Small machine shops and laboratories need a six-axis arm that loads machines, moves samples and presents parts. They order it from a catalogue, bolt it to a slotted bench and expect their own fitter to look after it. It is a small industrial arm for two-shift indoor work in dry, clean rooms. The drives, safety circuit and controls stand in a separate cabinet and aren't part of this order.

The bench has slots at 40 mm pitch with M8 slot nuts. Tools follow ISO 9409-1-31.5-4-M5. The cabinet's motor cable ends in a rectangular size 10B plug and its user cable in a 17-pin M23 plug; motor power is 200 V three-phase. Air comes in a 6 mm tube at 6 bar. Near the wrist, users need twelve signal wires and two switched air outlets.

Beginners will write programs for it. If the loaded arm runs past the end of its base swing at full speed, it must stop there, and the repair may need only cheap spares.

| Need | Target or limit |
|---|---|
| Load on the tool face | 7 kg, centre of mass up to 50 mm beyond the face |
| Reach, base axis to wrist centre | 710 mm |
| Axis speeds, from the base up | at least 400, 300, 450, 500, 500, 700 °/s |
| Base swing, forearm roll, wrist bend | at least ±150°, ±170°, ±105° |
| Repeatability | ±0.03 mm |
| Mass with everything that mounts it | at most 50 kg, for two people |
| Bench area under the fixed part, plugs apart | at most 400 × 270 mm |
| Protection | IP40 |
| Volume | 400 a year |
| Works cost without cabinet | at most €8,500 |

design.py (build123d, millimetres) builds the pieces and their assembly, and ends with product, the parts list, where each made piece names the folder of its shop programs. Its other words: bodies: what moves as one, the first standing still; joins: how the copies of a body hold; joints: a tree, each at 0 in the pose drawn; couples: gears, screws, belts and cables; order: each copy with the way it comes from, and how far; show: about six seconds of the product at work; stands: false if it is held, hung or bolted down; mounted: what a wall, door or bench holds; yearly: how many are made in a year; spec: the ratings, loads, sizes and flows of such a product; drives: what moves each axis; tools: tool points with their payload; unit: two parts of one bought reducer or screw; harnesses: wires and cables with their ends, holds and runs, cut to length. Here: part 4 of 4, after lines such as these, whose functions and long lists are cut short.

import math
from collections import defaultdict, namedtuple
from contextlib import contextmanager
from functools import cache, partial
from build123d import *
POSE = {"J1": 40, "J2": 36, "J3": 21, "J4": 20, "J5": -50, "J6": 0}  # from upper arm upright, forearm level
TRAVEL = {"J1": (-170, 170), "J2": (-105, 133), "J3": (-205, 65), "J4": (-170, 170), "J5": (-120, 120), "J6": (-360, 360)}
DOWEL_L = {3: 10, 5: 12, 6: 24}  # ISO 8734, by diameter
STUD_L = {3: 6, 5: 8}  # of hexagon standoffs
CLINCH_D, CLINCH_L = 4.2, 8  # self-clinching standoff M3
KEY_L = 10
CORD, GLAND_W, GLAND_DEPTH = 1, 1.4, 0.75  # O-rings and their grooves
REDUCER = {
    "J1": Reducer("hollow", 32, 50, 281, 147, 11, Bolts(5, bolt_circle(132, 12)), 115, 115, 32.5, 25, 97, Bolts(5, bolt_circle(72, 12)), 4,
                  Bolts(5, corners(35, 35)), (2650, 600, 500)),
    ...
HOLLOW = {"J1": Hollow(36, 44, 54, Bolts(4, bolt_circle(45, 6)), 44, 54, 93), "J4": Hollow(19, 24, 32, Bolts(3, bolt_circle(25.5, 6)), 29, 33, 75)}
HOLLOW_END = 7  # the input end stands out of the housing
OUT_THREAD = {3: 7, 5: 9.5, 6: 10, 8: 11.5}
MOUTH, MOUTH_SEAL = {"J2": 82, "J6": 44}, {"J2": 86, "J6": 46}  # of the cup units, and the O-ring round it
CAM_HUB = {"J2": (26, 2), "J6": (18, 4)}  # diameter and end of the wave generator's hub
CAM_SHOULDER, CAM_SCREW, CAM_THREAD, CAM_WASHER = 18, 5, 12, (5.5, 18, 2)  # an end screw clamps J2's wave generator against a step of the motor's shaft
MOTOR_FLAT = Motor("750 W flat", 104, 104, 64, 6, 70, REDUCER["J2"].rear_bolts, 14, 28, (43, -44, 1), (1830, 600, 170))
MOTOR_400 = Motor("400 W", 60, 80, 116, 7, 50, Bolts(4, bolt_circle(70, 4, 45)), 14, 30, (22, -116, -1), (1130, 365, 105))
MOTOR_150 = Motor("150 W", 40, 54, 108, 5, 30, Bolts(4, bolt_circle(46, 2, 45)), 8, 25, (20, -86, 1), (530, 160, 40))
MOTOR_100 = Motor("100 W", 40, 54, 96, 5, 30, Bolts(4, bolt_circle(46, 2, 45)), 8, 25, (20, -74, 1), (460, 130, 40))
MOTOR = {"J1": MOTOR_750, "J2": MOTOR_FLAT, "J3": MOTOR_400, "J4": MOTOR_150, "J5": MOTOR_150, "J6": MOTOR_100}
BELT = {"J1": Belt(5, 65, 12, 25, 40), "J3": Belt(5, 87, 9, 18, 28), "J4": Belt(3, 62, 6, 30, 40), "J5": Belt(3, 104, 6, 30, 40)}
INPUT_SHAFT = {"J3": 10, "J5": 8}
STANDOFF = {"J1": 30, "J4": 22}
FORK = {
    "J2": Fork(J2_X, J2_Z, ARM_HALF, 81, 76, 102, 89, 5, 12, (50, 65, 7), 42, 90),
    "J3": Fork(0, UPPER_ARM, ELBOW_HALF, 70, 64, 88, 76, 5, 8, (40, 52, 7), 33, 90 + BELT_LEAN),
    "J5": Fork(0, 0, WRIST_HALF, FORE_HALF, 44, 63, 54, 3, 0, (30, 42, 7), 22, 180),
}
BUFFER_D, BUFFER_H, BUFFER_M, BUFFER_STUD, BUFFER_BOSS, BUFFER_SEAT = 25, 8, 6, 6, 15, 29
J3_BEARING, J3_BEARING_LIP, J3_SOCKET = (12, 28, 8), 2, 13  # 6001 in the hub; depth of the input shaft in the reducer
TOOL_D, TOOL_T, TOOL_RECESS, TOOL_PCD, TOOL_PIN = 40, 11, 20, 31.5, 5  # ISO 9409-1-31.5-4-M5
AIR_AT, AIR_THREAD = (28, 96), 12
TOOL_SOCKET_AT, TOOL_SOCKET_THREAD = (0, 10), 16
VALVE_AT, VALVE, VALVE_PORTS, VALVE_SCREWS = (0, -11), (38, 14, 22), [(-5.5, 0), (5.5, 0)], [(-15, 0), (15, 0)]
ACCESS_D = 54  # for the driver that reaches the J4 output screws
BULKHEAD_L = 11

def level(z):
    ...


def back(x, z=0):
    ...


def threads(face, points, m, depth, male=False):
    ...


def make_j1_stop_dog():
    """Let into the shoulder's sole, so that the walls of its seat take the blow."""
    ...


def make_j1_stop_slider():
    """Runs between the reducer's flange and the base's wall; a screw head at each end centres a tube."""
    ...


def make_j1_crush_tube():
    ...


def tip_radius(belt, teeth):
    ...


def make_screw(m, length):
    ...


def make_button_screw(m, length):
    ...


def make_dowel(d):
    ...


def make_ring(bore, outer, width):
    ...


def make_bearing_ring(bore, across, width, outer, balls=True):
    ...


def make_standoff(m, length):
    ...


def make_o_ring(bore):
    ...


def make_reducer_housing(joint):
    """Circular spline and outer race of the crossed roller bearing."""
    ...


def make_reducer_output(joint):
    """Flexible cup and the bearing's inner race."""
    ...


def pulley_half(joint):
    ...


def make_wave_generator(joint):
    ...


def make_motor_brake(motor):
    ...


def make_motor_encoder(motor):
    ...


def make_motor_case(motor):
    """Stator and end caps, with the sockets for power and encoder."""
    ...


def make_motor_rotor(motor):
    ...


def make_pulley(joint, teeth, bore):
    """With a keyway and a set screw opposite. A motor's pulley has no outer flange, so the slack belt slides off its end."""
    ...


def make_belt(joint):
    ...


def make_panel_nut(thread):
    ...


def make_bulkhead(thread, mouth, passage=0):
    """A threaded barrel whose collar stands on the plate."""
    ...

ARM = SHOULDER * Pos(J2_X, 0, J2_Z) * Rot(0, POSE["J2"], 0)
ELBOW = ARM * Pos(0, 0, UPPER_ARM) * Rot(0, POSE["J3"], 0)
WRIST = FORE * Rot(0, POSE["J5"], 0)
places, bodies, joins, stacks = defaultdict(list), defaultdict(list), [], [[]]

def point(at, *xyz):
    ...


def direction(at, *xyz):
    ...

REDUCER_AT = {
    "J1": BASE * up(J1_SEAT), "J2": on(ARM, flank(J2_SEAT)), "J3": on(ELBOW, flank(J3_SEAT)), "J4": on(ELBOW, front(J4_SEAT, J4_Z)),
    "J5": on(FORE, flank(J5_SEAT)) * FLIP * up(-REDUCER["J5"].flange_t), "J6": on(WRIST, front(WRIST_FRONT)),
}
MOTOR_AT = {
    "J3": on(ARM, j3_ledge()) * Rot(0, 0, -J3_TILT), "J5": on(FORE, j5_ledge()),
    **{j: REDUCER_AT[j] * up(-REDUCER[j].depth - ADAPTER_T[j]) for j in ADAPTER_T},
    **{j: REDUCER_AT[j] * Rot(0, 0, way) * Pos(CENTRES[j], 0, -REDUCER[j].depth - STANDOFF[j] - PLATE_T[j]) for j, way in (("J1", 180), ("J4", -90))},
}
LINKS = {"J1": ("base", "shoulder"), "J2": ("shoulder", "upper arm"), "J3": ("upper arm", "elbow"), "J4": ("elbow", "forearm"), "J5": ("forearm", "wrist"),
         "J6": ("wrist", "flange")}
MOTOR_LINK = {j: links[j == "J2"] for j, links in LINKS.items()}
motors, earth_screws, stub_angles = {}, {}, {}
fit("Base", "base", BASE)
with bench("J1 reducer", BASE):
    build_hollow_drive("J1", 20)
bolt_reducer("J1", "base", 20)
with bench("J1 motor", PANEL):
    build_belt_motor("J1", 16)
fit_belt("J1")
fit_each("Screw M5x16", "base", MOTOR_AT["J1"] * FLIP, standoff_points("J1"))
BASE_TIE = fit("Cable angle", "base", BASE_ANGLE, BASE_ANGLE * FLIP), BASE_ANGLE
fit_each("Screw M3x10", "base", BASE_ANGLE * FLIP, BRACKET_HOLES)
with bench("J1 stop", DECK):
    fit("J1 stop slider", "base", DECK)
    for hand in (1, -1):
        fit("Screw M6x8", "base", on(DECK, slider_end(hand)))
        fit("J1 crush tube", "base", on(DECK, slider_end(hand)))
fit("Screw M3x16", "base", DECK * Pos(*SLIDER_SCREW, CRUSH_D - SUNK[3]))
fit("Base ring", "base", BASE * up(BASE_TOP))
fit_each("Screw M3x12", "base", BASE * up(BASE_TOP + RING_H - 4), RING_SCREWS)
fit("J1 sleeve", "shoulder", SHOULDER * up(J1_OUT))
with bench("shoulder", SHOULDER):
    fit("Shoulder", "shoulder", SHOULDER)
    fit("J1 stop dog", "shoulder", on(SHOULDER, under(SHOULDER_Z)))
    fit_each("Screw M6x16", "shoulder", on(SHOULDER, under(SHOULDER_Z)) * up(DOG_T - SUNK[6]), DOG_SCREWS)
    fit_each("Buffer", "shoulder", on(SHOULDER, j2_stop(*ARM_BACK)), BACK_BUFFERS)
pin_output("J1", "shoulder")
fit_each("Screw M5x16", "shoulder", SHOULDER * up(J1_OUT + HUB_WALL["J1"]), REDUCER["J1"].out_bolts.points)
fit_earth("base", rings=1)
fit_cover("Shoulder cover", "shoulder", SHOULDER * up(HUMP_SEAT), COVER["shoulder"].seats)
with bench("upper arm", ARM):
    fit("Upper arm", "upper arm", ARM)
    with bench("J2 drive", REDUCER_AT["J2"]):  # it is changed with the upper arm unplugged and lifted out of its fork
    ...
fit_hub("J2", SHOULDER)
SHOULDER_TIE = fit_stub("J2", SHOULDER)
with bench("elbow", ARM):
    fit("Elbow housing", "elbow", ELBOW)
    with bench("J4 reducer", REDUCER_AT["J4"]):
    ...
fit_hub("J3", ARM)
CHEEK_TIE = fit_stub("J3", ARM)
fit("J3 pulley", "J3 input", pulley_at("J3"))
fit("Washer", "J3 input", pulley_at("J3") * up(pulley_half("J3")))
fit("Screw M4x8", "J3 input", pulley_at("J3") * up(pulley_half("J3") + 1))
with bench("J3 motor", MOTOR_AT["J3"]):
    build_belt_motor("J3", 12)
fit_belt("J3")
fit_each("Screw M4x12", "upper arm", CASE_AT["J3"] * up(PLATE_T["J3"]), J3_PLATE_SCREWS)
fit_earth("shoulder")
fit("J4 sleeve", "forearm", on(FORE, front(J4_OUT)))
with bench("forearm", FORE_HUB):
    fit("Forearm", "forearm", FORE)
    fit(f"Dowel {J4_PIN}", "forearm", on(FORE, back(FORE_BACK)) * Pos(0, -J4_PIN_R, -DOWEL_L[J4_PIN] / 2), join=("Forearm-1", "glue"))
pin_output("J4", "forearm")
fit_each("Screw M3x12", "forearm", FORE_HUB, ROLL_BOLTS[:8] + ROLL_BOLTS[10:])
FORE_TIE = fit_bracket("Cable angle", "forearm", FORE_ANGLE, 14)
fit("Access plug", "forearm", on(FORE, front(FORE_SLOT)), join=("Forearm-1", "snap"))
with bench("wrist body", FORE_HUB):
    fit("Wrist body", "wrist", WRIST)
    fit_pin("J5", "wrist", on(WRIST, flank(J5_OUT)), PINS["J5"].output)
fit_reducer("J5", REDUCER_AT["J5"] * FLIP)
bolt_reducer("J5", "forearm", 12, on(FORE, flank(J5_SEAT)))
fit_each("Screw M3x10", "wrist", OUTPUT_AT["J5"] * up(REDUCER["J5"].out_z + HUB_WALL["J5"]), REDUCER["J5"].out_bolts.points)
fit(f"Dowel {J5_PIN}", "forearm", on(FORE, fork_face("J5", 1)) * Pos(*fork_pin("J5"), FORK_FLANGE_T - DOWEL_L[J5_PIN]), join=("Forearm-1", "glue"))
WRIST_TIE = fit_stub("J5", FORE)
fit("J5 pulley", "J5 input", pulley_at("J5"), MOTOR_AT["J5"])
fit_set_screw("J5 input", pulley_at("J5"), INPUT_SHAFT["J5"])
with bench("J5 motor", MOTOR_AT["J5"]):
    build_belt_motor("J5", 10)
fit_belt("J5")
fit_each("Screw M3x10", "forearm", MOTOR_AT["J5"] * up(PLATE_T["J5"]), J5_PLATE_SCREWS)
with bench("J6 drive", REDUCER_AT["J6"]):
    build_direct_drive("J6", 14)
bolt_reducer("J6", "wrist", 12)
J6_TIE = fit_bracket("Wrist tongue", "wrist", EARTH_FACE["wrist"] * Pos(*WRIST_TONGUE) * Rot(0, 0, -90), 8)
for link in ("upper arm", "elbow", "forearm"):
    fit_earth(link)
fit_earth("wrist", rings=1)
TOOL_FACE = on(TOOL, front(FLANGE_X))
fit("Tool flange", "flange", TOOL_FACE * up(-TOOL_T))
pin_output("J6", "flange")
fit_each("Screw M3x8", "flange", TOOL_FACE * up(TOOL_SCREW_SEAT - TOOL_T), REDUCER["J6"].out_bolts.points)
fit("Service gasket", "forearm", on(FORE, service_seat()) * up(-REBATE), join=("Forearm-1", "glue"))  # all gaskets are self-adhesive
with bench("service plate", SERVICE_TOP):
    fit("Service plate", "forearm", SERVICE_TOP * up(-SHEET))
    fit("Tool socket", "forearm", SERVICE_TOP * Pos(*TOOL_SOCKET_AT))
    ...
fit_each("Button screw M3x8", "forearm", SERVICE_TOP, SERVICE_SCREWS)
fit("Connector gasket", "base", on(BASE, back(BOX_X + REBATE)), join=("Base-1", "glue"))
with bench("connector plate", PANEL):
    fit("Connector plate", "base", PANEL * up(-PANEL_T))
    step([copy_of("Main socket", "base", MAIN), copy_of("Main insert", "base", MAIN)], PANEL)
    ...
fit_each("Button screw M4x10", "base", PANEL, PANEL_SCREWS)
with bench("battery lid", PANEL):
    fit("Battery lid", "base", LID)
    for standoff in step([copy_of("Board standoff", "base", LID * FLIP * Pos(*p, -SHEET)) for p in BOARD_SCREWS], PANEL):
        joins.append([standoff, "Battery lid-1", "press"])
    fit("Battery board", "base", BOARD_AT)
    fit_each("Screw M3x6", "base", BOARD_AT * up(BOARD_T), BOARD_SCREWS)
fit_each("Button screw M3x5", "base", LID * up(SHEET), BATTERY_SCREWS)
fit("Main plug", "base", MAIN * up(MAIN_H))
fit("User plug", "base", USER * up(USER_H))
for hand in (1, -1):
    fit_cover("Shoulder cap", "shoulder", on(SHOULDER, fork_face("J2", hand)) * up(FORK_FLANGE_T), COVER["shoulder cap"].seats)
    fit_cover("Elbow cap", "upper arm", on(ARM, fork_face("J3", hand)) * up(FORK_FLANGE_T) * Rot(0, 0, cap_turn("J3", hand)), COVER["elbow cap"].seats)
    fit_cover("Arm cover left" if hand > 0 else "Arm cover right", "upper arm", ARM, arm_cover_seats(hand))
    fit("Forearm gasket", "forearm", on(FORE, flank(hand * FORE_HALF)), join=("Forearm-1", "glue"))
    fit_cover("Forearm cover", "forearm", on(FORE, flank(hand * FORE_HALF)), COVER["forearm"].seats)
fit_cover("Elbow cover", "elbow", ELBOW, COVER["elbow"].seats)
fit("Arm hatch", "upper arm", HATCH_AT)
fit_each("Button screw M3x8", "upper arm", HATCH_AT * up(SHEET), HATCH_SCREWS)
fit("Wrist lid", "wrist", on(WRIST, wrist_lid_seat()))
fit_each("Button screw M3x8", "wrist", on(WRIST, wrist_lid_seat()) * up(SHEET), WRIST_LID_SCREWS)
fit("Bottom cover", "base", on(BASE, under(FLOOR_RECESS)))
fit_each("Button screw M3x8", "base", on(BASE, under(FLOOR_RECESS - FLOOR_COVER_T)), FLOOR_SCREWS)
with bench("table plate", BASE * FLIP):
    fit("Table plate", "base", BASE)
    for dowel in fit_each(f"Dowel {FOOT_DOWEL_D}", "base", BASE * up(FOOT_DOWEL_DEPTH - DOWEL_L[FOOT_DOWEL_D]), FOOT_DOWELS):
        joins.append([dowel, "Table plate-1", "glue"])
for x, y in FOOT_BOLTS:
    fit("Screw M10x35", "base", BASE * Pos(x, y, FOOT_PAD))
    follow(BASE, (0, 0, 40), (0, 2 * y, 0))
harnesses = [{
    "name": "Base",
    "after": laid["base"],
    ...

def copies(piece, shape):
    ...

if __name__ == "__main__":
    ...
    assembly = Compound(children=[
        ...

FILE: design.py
        *copies("J4 reducer housing", make_reducer_housing("J4")),  # J4 reducer housing
        *copies("J4 reducer output", make_reducer_output("J4")),  # J4 reducer output
        *copies("J4 wave generator", make_wave_generator("J4")),  # J4 wave generator
        *copies("Motor 150 W", make_motor_case(MOTOR_150)),  # Motor 150 W
        *copies("Brake 150 W", make_motor_brake(MOTOR_150)),  # Brake 150 W
        *copies("Encoder 150 W", make_motor_encoder(MOTOR_150)),  # Encoder 150 W
        *copies("Rotor 150 W", make_motor_rotor(MOTOR_150)),  # Rotor 150 W
        *copies("Motor 100 W", make_motor_case(MOTOR_100)),  # Motor 100 W
        *copies("Brake 100 W", make_motor_brake(MOTOR_100)),  # Brake 100 W
        *copies("Encoder 100 W", make_motor_encoder(MOTOR_100)),  # Encoder 100 W
        *copies("Rotor 100 W", make_motor_rotor(MOTOR_100)),  # Rotor 100 W
        *copies("J4 motor pulley", make_pulley("J4", BELT["J4"].driver, MOTOR["J4"].shaft)),  # J4 motor pulley
        *copies("J4 belt", make_belt("J4")),  # J4 belt
        *copies("J3 reducer housing", make_reducer_housing("J3")),  # J3 reducer housing
        *copies("J3 reducer output", make_reducer_output("J3")),  # J3 reducer output
        *copies("J3 wave generator", make_wave_generator("J3")),  # J3 wave generator
        *copies("J3 bearing outer", make_bearing_ring(*FORK["J3"].bearing, outer=True)),  # J3 bearing outer
        *copies("J3 bearing inner", make_bearing_ring(*FORK["J3"].bearing, outer=False)),  # J3 bearing inner
        *copies("J3 pulley", make_pulley("J3", BELT["J3"].driven, INPUT_SHAFT["J3"])),  # J3 pulley
        *copies("Motor 400 W", make_motor_case(MOTOR_400)),  # Motor 400 W
        *copies("Brake 400 W", make_motor_brake(MOTOR_400)),  # Brake 400 W
        *copies("Encoder 400 W", make_motor_encoder(MOTOR_400)),  # Encoder 400 W
        *copies("Rotor 400 W", make_motor_rotor(MOTOR_400)),  # Rotor 400 W
        *copies("J3 motor pulley", make_pulley("J3", BELT["J3"].driver, MOTOR["J3"].shaft)),  # J3 motor pulley
        *copies("J3 belt", make_belt("J3")),  # J3 belt
        *copies("J5 reducer housing", make_reducer_housing("J5")),  # J5 reducer housing
        *copies("J5 reducer output", make_reducer_output("J5")),  # J5 reducer output
        *copies("J5 wave generator", make_wave_generator("J5")),  # J5 wave generator
        *copies("J5 bearing outer", make_bearing_ring(*FORK["J5"].bearing, outer=True)),  # J5 bearing outer
        *copies("J5 bearing inner", make_bearing_ring(*FORK["J5"].bearing, outer=False)),  # J5 bearing inner
        *copies("J5 pulley", make_pulley("J5", BELT["J5"].driven, INPUT_SHAFT["J5"])),  # J5 pulley
        *copies("J5 motor pulley", make_pulley("J5", BELT["J5"].driver, MOTOR["J5"].shaft)),  # J5 motor pulley
        *copies("J5 belt", make_belt("J5")),  # J5 belt
        *copies("J6 wave generator", make_wave_generator("J6")),  # J6 wave generator
        *copies("J6 reducer housing", make_reducer_housing("J6")),  # J6 reducer housing
        *copies("J6 reducer output", make_reducer_output("J6")),  # J6 reducer output
        *copies("O-ring 30", make_o_ring(MOTOR["J6"].pilot)),  # O-ring 30
        *copies("O-ring 46", make_o_ring(MOUTH_SEAL["J6"])),  # O-ring 46
        *copies("O-ring 70", make_o_ring(MOTOR["J2"].pilot)),  # O-ring 70
        *copies("O-ring 86", make_o_ring(MOUTH_SEAL["J2"])),  # O-ring 86
        *copies("Dowel 3", make_dowel(3)),  # Dowel 3
        *copies("Dowel 5", make_dowel(5)),  # Dowel 5
        *copies("Dowel 6", make_dowel(6)),  # Dowel 6
        *copies("J1 standoff", make_standoff(5, STANDOFF["J1"])),  # J1 standoff
        *copies("Earth lock washer", make_ring(4.3, 8, 0.5)),  # Earth lock washer
        *copies("Earth screw", make_screw(4, 8)),  # Earth screw
        *copies("J1 stop dog", make_j1_stop_dog()),  # J1 stop dog
        *copies("J1 stop slider", make_j1_stop_slider()),  # J1 stop slider
        *copies("J1 crush tube", make_j1_crush_tube()),  # J1 crush tube
        *copies("Cover screw", make_screw(3, 8)),  # Cover screw
        *copies("J4 standoff", make_standoff(3, STANDOFF["J4"])),  # J4 standoff
        *copies("Shaft bearing outer", make_bearing_ring(*J3_BEARING, outer=True, balls=False)),  # Shaft bearing outer
        *copies("Shaft bearing inner", make_bearing_ring(*J3_BEARING, outer=False, balls=False)),  # Shaft bearing inner
        *copies("Washer", make_ring(4.3, 12, 1)),  # Washer
        *copies("Tool socket", make_bulkhead(TOOL_SOCKET_THREAD, 12)),  # Tool socket
        *copies("Tool socket nut", make_panel_nut(TOOL_SOCKET_THREAD)),  # Tool socket nut
        *copies("Air inlet", make_bulkhead(AIR_THREAD, 6, 4)),  # Air inlet
        *copies("Air inlet nut", make_panel_nut(AIR_THREAD)),  # Air inlet nut
        *copies("Screw M3x6", make_screw(3, 6)),  # Screw M3x6
        *copies("Screw M3x8", make_screw(3, 8)),  # Screw M3x8
        *copies("Screw M3x10", make_screw(3, 10)),  # Screw M3x10
        *copies("Screw M3x12", make_screw(3, 12)),  # Screw M3x12
        *copies("Screw M3x14", make_screw(3, 14)),  # Screw M3x14
        *copies("Screw M3x16", make_screw(3, 16)),  # Screw M3x16
        *copies("Screw M4x8", make_screw(4, 8)),  # Screw M4x8
        *copies("Screw M4x10", make_screw(4, 10)),  # Screw M4x10
        *copies("Screw M4x12", make_screw(4, 12)),  # Screw M4x12
        *copies("Screw M4x16", make_screw(4, 16)),  # Screw M4x16
        *copies("Screw M4x20", make_screw(4, 20)),  # Screw M4x20
        *copies("Screw M5x12", make_screw(5, 12)),  # Screw M5x12
        *copies("Screw M5x16", make_screw(5, 16)),  # Screw M5x16
        *copies("Screw M5x20", make_screw(5, 20)),  # Screw M5x20
        *copies("Screw M6x8", make_screw(6, 8)),  # Screw M6x8
        *copies("Screw M6x16", make_screw(6, 16)),  # Screw M6x16
        *copies("Screw M8x16", make_screw(8, 16)),  # Screw M8x16
        *copies("Screw M10x35", make_screw(10, 35)),  # Screw M10x35
        *copies("Button screw M3x5", make_button_screw(3, 5)),  # Button screw M3x5
        *copies("Button screw M3x8", make_button_screw(3, 8)),  # Button screw M3x8
        *copies("Button screw M4x10", make_button_screw(4, 10)),  # Button screw M4x10
        *copies("Low screw M5x12", make_button_screw(5, 12)),  # Low screw M5x12
    ])


# ================================================================ product
WHITE, BLUE = "#eeeee6 paint", "#1457a8 paint"


def made(material, finish, *names):
    return {name: {"folder": name.lower().replace(" ", "_"), "material": material, "finish": finish} for name in names}


def bought(name, material, finish, grams, tapped=()):
    return {"bought": name, "material": material, "finish": finish, "grams": grams, **({"threads": tapped} if tapped else {})}


def set_screw_thread(bore, outer, z=0):
    return threads(back(-outer, z), [(0, 0)], 4, outer - bore / 2)


def panel_thread(d, male, z0, z1):
    return [{"male": male, "d": d, "pitch": 1, "from": [0, 0, z0], "to": [0, 0, z1]}]


def reducer_pieces(joint):
    unit = REDUCER[joint]
    grade = "flat" if unit.kind == "short-cup" else "high-torque"
    name = f"strain wave reducer, {grade} {unit.kind} unit {unit.size}, {unit.ratio} to 1, {unit.peak} N m peak, crossed roller output bearing, lip seals"
    rear = threads(level(-unit.depth), unit.rear_bolts.points, unit.rear_bolts.m, -9) if unit.rear_bolts else ()
    if joint in HOLLOW:
        cam = threads(level(-unit.depth - HOLLOW_END), HOLLOW[joint].bolts.points, HOLLOW[joint].bolts.m, -6)
    elif joint in CAM_HUB:
        cam = set_screw_thread(MOTOR[joint].shaft, CAM_HUB[joint][0] / 2, CAM_HUB[joint][1] - 3.5)
    else:
        cam = ()
    return {f"{joint} reducer housing": bought(name, "alloy steel", "blackened steel", unit.grams[0], rear),
            f"{joint} reducer output": bought(name, "bearing steel", "bright steel", unit.grams[1],
                                              threads(level(unit.out_z), unit.out_bolts.points, unit.out_bolts.m, OUT_THREAD[unit.out_bolts.m])),
            f"{joint} wave generator": bought(name, "alloy steel", "bright steel", unit.grams[2], cam)}


def motor_pieces(motor):
    name = f"AC servo motor 200 V {motor.name}, 7000 rpm at most, 24 V spring brake, 17-bit multi-turn encoder, oil seal, keyed shaft"
    end = threads(level(motor.shaft_l), [(0, 0)], CAM_SCREW, CAM_THREAD) if motor is MOTOR_FLAT else ()
    return {f"Motor {motor.name}": bought(name, "aluminium", "black paint", motor.grams[0]), f"Rotor {motor.name}": bought(name, "steel", "bright steel", motor.grams[1], end),
            f"Brake {motor.name}": bought(name, "steel", "zinc steel", motor.grams[2]), f"Encoder {motor.name}": bought(name, "FR4", "green plastic", 10)}


def belt_pieces(joint):
    belt = BELT[joint]
    wheels = {"motor pulley": (belt.driver, MOTOR[joint].shaft), **({"pulley": (belt.driven, INPUT_SHAFT[joint])} if joint in INPUT_SHAFT else {})}
    return {f"{joint} belt": {**bought(f"timing belt HTD {belt.pitch}M, {belt.width} wide, endless, {belt.pitch * belt.teeth} long", "rubber", "black rubber",
                                       round(belt.pitch ** 2 * belt.teeth * belt.width / 1350)), "flexible": True},
            **{f"{joint} {role}": bought(f"timing pulley HTD {belt.pitch}M, {teeth} teeth, {belt.width} mm belt, bore {bore}, keyway, "
                                         + ("two flanges" if teeth == belt.driven else "one flange"), "aluminium 6061", "aluminium",
                                         round(0.016 * pulley_half(joint) * (tip_radius(belt, teeth) ** 2 - bore ** 2 / 4)), set_screw_thread(bore, tip_radius(belt, teeth) - 2))
               for role, (teeth, bore) in wheels.items()}}


def bearing_pieces(joint):
    name = "sealed thin section ball bearing {} x {} x {}".format(*FORK[joint].bearing)
    return {f"{joint} bearing {ring}": bought(name, "bearing steel", "ground steel", round(share * FORK[joint].bearing[0]))
            for ring, share in (("outer", 0.62), ("inner", 0.3))}


def hinge(name, carrier, moved, at, **more):
    return {"name": name, "type": "hinge", "on": carrier, "moves": moved, "at": point(at), "axis": direction(at), **more}


AXIS_AT = {"J1": REDUCER_AT["J1"], "J2": ARM * Rot(-90, 0, 0), "J3": ELBOW * Rot(-90, 0, 0), "J4": REDUCER_AT["J4"], "J5": WRIST * Rot(-90, 0, 0), "J6": REDUCER_AT["J6"]}
# Rated and peak N m, and deg/s. Each lies within what its motor gives through belt and gear, at 95 and 70 to 75 per cent, and within its gear's limits.
RATING = {"J1": (99, 281, 450), "J2": (140, 395, 340), "J3": (65, 127, 510), "J4": (16.6, 44, 550), "J5": (16.6, 39, 550), "J6": (9.4, 23, 820)}
PAYLOAD = 7  # kg
MAIN_CONNECTOR, USER_CONNECTOR = "heavy-duty connector pair size 10B, modular, 24 power contacts 400 V 10 A, 42 signal contacts", "M23 connector pair, 17 pins, flange socket and plug"
TOOL_SOCKET, AIR_INLET = "M12 panel socket, 12 pins, M16 barrel with nut", "push-in bulkhead fitting 6 to 4 mm, M12 barrel with nut"

product = {
    "name": "Six-axis industrial arm, 7 kg, 710 mm",
    "yearly": 400,
    "pieces": {
        **made("aluminium A356", WHITE, "Base", "Shoulder", "Upper arm", "Elbow housing", "Forearm"),
        **made("aluminium A356", BLUE, "Wrist body"),
        **made("aluminium 6061-T6", BLUE, "Base ring"),
        **made("aluminium 6061-T6", "aluminium", "Table plate", "J2 adapter", "J6 adapter"),
        **made("aluminium 6061-T6", "anodised aluminium", "J1 pulley", "J4 pulley"),
        **made("aluminium 7075-T6", "aluminium", "J2 hub", "J3 hub", "J2 stub", "J3 stub", "J5 stub"),
        **made("stainless steel 303", "stainless steel", "Tool flange", "J3 shaft"),
        **made("acetal (POM)", "white plastic", "J1 sleeve", "J4 sleeve"),
        **made("PC-ABS", "#eeeee6 plastic", "Shoulder cap", "Elbow cap", "Shoulder cover", "Arm cover left", "Arm cover right", "Elbow cover", "Forearm cover"),
        **made("mild steel S235", "zinc steel", "J1 motor plate", "J3 motor plate", "J4 motor plate", "J5 motor plate", "Cable tongue", "Wrist tongue", "Cable angle",
               "Stub angle"),
        **made("mild steel S235", "zinc steel", "J1 crush tube"),
        **made("alloy steel 42CrMo4", "blackened steel", "J1 stop dog", "J1 stop slider"),  # from quenched and tempered bar
        **made("steel DC01", "zinc steel", "Bottom cover"),
        **made("stainless steel 304", "stainless steel", "Connector plate", "Battery lid", "Service plate"),
        **made("aluminium 5052-H32", WHITE, "Arm hatch"),
        **made("aluminium 5052-H32", BLUE, "Wrist lid"),
        **made("rubber NBR", "black rubber", "J3 stop pad"),
        **made("foam", "light grey rubber", "Connector gasket", "Service gasket", "Forearm gasket"),  # closed-cell EPDM
        **made("FR4", "green", "Battery board"),
        **{name: piece for joint in REDUCER for name, piece in (reducer_pieces(joint) | motor_pieces(MOTOR[joint])).items()},
        **{name: piece for joint in BELT for name, piece in belt_pieces(joint).items()},
        **{name: piece for joint in FORK for name, piece in bearing_pieces(joint).items()},
        **{name: {"bought": name.replace("Screw", "ISO4762"), "finish": "blackened steel"} for name in places if name.startswith("Screw")},

        **{name: {"bought": name.replace("Button screw", "ISO7380"), "finish": "stainless steel"} for name in places if name.startswith("Button screw")},
        **{name: {"bought": name.replace("O-ring", "ORING") + f"x{CORD}"} for name in places if name.startswith("O-ring")},
        "Screw M10x35": {"bought": "ISO4762 M10x35", "finish": "zinc steel"},
        "Low screw M5x12": {"bought": "ISO7380 M5x12", "finish": "blackened steel"},
        "Cover screw": {"bought": "ISO4762 M3x8", "finish": "stainless steel"},
        "Shaft bearing outer": {"bought": "BEARING 6001"},
        "Shaft bearing inner": {"bought": "BEARING 6001"},
        "Key": bought(f"feather key with round ends, 3 square, {KEY_L} long", "steel", "bright steel", 0.7),
        "Set screw": {"bought": "ISO4026 M4x4"},
        **{f"Dowel {d}": bought(f"hardened dowel pin {d} m6 x {length}, steel, ISO 8734", "bearing steel", "ground steel", round(0.0062 * d * d * length, 1))
           for d, length in DOWEL_L.items()},
        "Washer": bought("large washer ISO 7093 M4", "steel", "zinc steel", 1),
        "End washer": bought(f"extra large washer ISO 7094 M{CAM_SCREW}", "steel", "zinc steel", 3.6),
        "End screw with thread lock": {"bought": f"ISO7380 M{CAM_SCREW}x{CAM_THREAD}", "finish": "blackened steel"},
        "Earth screw": {"bought": "ISO4762 M4x8", "finish": "zinc steel"},
        "Earth lock washer": bought("serrated lock washer DIN 6798 M4", "steel", "zinc steel", 0.13),
        **{name: bought(f"screw-in buffer {BUFFER_D} x {BUFFER_H}, polyurethane {shore} Shore A on a steel plate with stud M{BUFFER_M}", "TPU", finish, 11,
                        threads(Plane.XY, [(0, 0)], BUFFER_M, BUFFER_STUD, male=True))
           for name, shore, finish in (("Buffer", 85, "#eeeee6 rubber"), ("Hard buffer", 95, "black rubber"))},
        **{f"{joint} standoff": bought(f"hexagon standoff M{m} x {STANDOFF[joint]}, male and female", "steel", "zinc steel", grams,
                                       threads(Plane.XY, [(0, 0)], m, STUD_L[m], male=True) + threads(level(STANDOFF[joint]), [(0, 0)], m, 2.5 * m))
           for joint, m, grams in (("J1", 5, 12), ("J4", 3, 4))},
        "Board standoff": {"bought": f"STANDOFF M3x{CLINCH_L}", "finish": "stainless steel"},
        "Main socket": bought(MAIN_CONNECTOR, "aluminium", "dark grey paint", 110),
        "Main insert": bought(MAIN_CONNECTOR, "PC", "grey plastic", 70),
        "Main plug": bought(MAIN_CONNECTOR, "aluminium", "dark grey paint", 210),
        "User socket": bought(USER_CONNECTOR, "zinc", "nickel", 35),
        "User plug": bought(USER_CONNECTOR, "PA6", "black plastic", 60),
        "Air inlet": bought(AIR_INLET, "brass", "nickel", 14, panel_thread(AIR_THREAD, True, 0, -BULKHEAD_L)),
        "Air inlet nut": bought(AIR_INLET, "brass", "nickel", 2, panel_thread(AIR_THREAD, False, 0, 3)),
        "Tool socket": bought(TOOL_SOCKET, "brass", "black plastic", 16, panel_thread(TOOL_SOCKET_THREAD, True, 0, -BULKHEAD_L)),
        "Tool socket nut": bought(TOOL_SOCKET, "brass", "nickel", 3, panel_thread(TOOL_SOCKET_THREAD, False, 0, 3)),
        "Valve": bought("miniature pneumatic solenoid valve 5/2, M5, 24 V DC 0.4 W", "aluminium", "grey plastic", 35,
                        threads(Plane.XY, VALVE_PORTS, 5, 6) + threads(Plane.XY, VALVE_SCREWS, 3, 7)),
        "Air outlet": bought("push-in fitting M5, 4 mm tube, round body", "brass", "black plastic", 4, threads(Plane.XY, [(0, 0)], 5, 4, male=True)),
        "Access plug": bought(f"blanking plug {ACCESS_D}", "LDPE", "white plastic", 5),
    },
    "bodies": dict(bodies),
    "joins": joins,
    "joints": [  # the ranges are the controller's; the stops of J1 to J5 lie 1 to 2.5 degrees beyond
        *(hinge(j, *LINKS[j], AXIS_AT[j], range=[end - POSE[j] for end in TRAVEL[j]]) for j in LINKS),
        *(hinge(f"{j} input", MOTOR_LINK[j], f"{j} input", REDUCER_AT[j]) for j in LINKS),
        *(hinge(f"{j} rotor", MOTOR_LINK[j], f"{j} rotor", MOTOR_AT[j]) for j in BELT),
    ],
    "couples": [  # at J2 and J6 the rotor is keyed to the wave generator and turns as the input
        *({"follows": f"{j} input", "drive": j, "ratio": -REDUCER[j].ratio - (j == "J3"), "unit": True,
           "between": [f"{j} wave generator-1", f"{j} reducer {'housing' if j == 'J3' else 'output'}-1"]} for j in LINKS),
        *({"follows": f"{j} rotor", "drive": f"{j} input", "between": [f"{j} motor pulley-1", f"{j} pulley-1"], "belt": f"{j} belt-1"} for j in BELT),
    ],
    "drives": [{"joint": j, "by": motors[j], "rated": rated, "peak": peak, "speed": speed, "brake": True} for j, (rated, peak, speed) in RATING.items()],
    "tools": [{"on": "Tool flange-1", "at": point(TOOL_FACE), "payload_kg": PAYLOAD}],
    "harnesses": harnesses,
    "order": stacks[0],
    "show": [
        {"move": {"J2": 10, "J3": -16, "J4": -20, "J5": 89}, "seconds": 1},
        {"move": {"J2": -30, "J3": -25, "J5": 138}, "seconds": 0.8},
        {"move": {"J1": -130, "J4": 70, "J5": 100, "J6": 360}, "seconds": 1.5},
        {"move": {"J2": 10, "J3": -16, "J4": -20, "J5": 89, "J6": 180}, "seconds": 1},
        {"move": {"J2": -36, "J3": -50, "J5": 50}, "seconds": 0.8},
        {"move": {"J1": 0, "J2": 0, "J3": 0, "J4": 0, "J5": 0, "J6": 0}, "seconds": 1.4},
    ],
    "stands": False,
    "mounted": ["Table plate-1"],
    "spec": {
        "grams": 37000 + 4500,  # the arm and its table plate
        "ip": 40,
        "mates": [["Tool flange-1", f"PCD {TOOL_PCD}"]],
        "loads": [{"on": "Tool flange-1", "newtons": round(9.81 * PAYLOAD), "way": [0, 0, -1], "at": point(TOOL_FACE)}],
    },
}
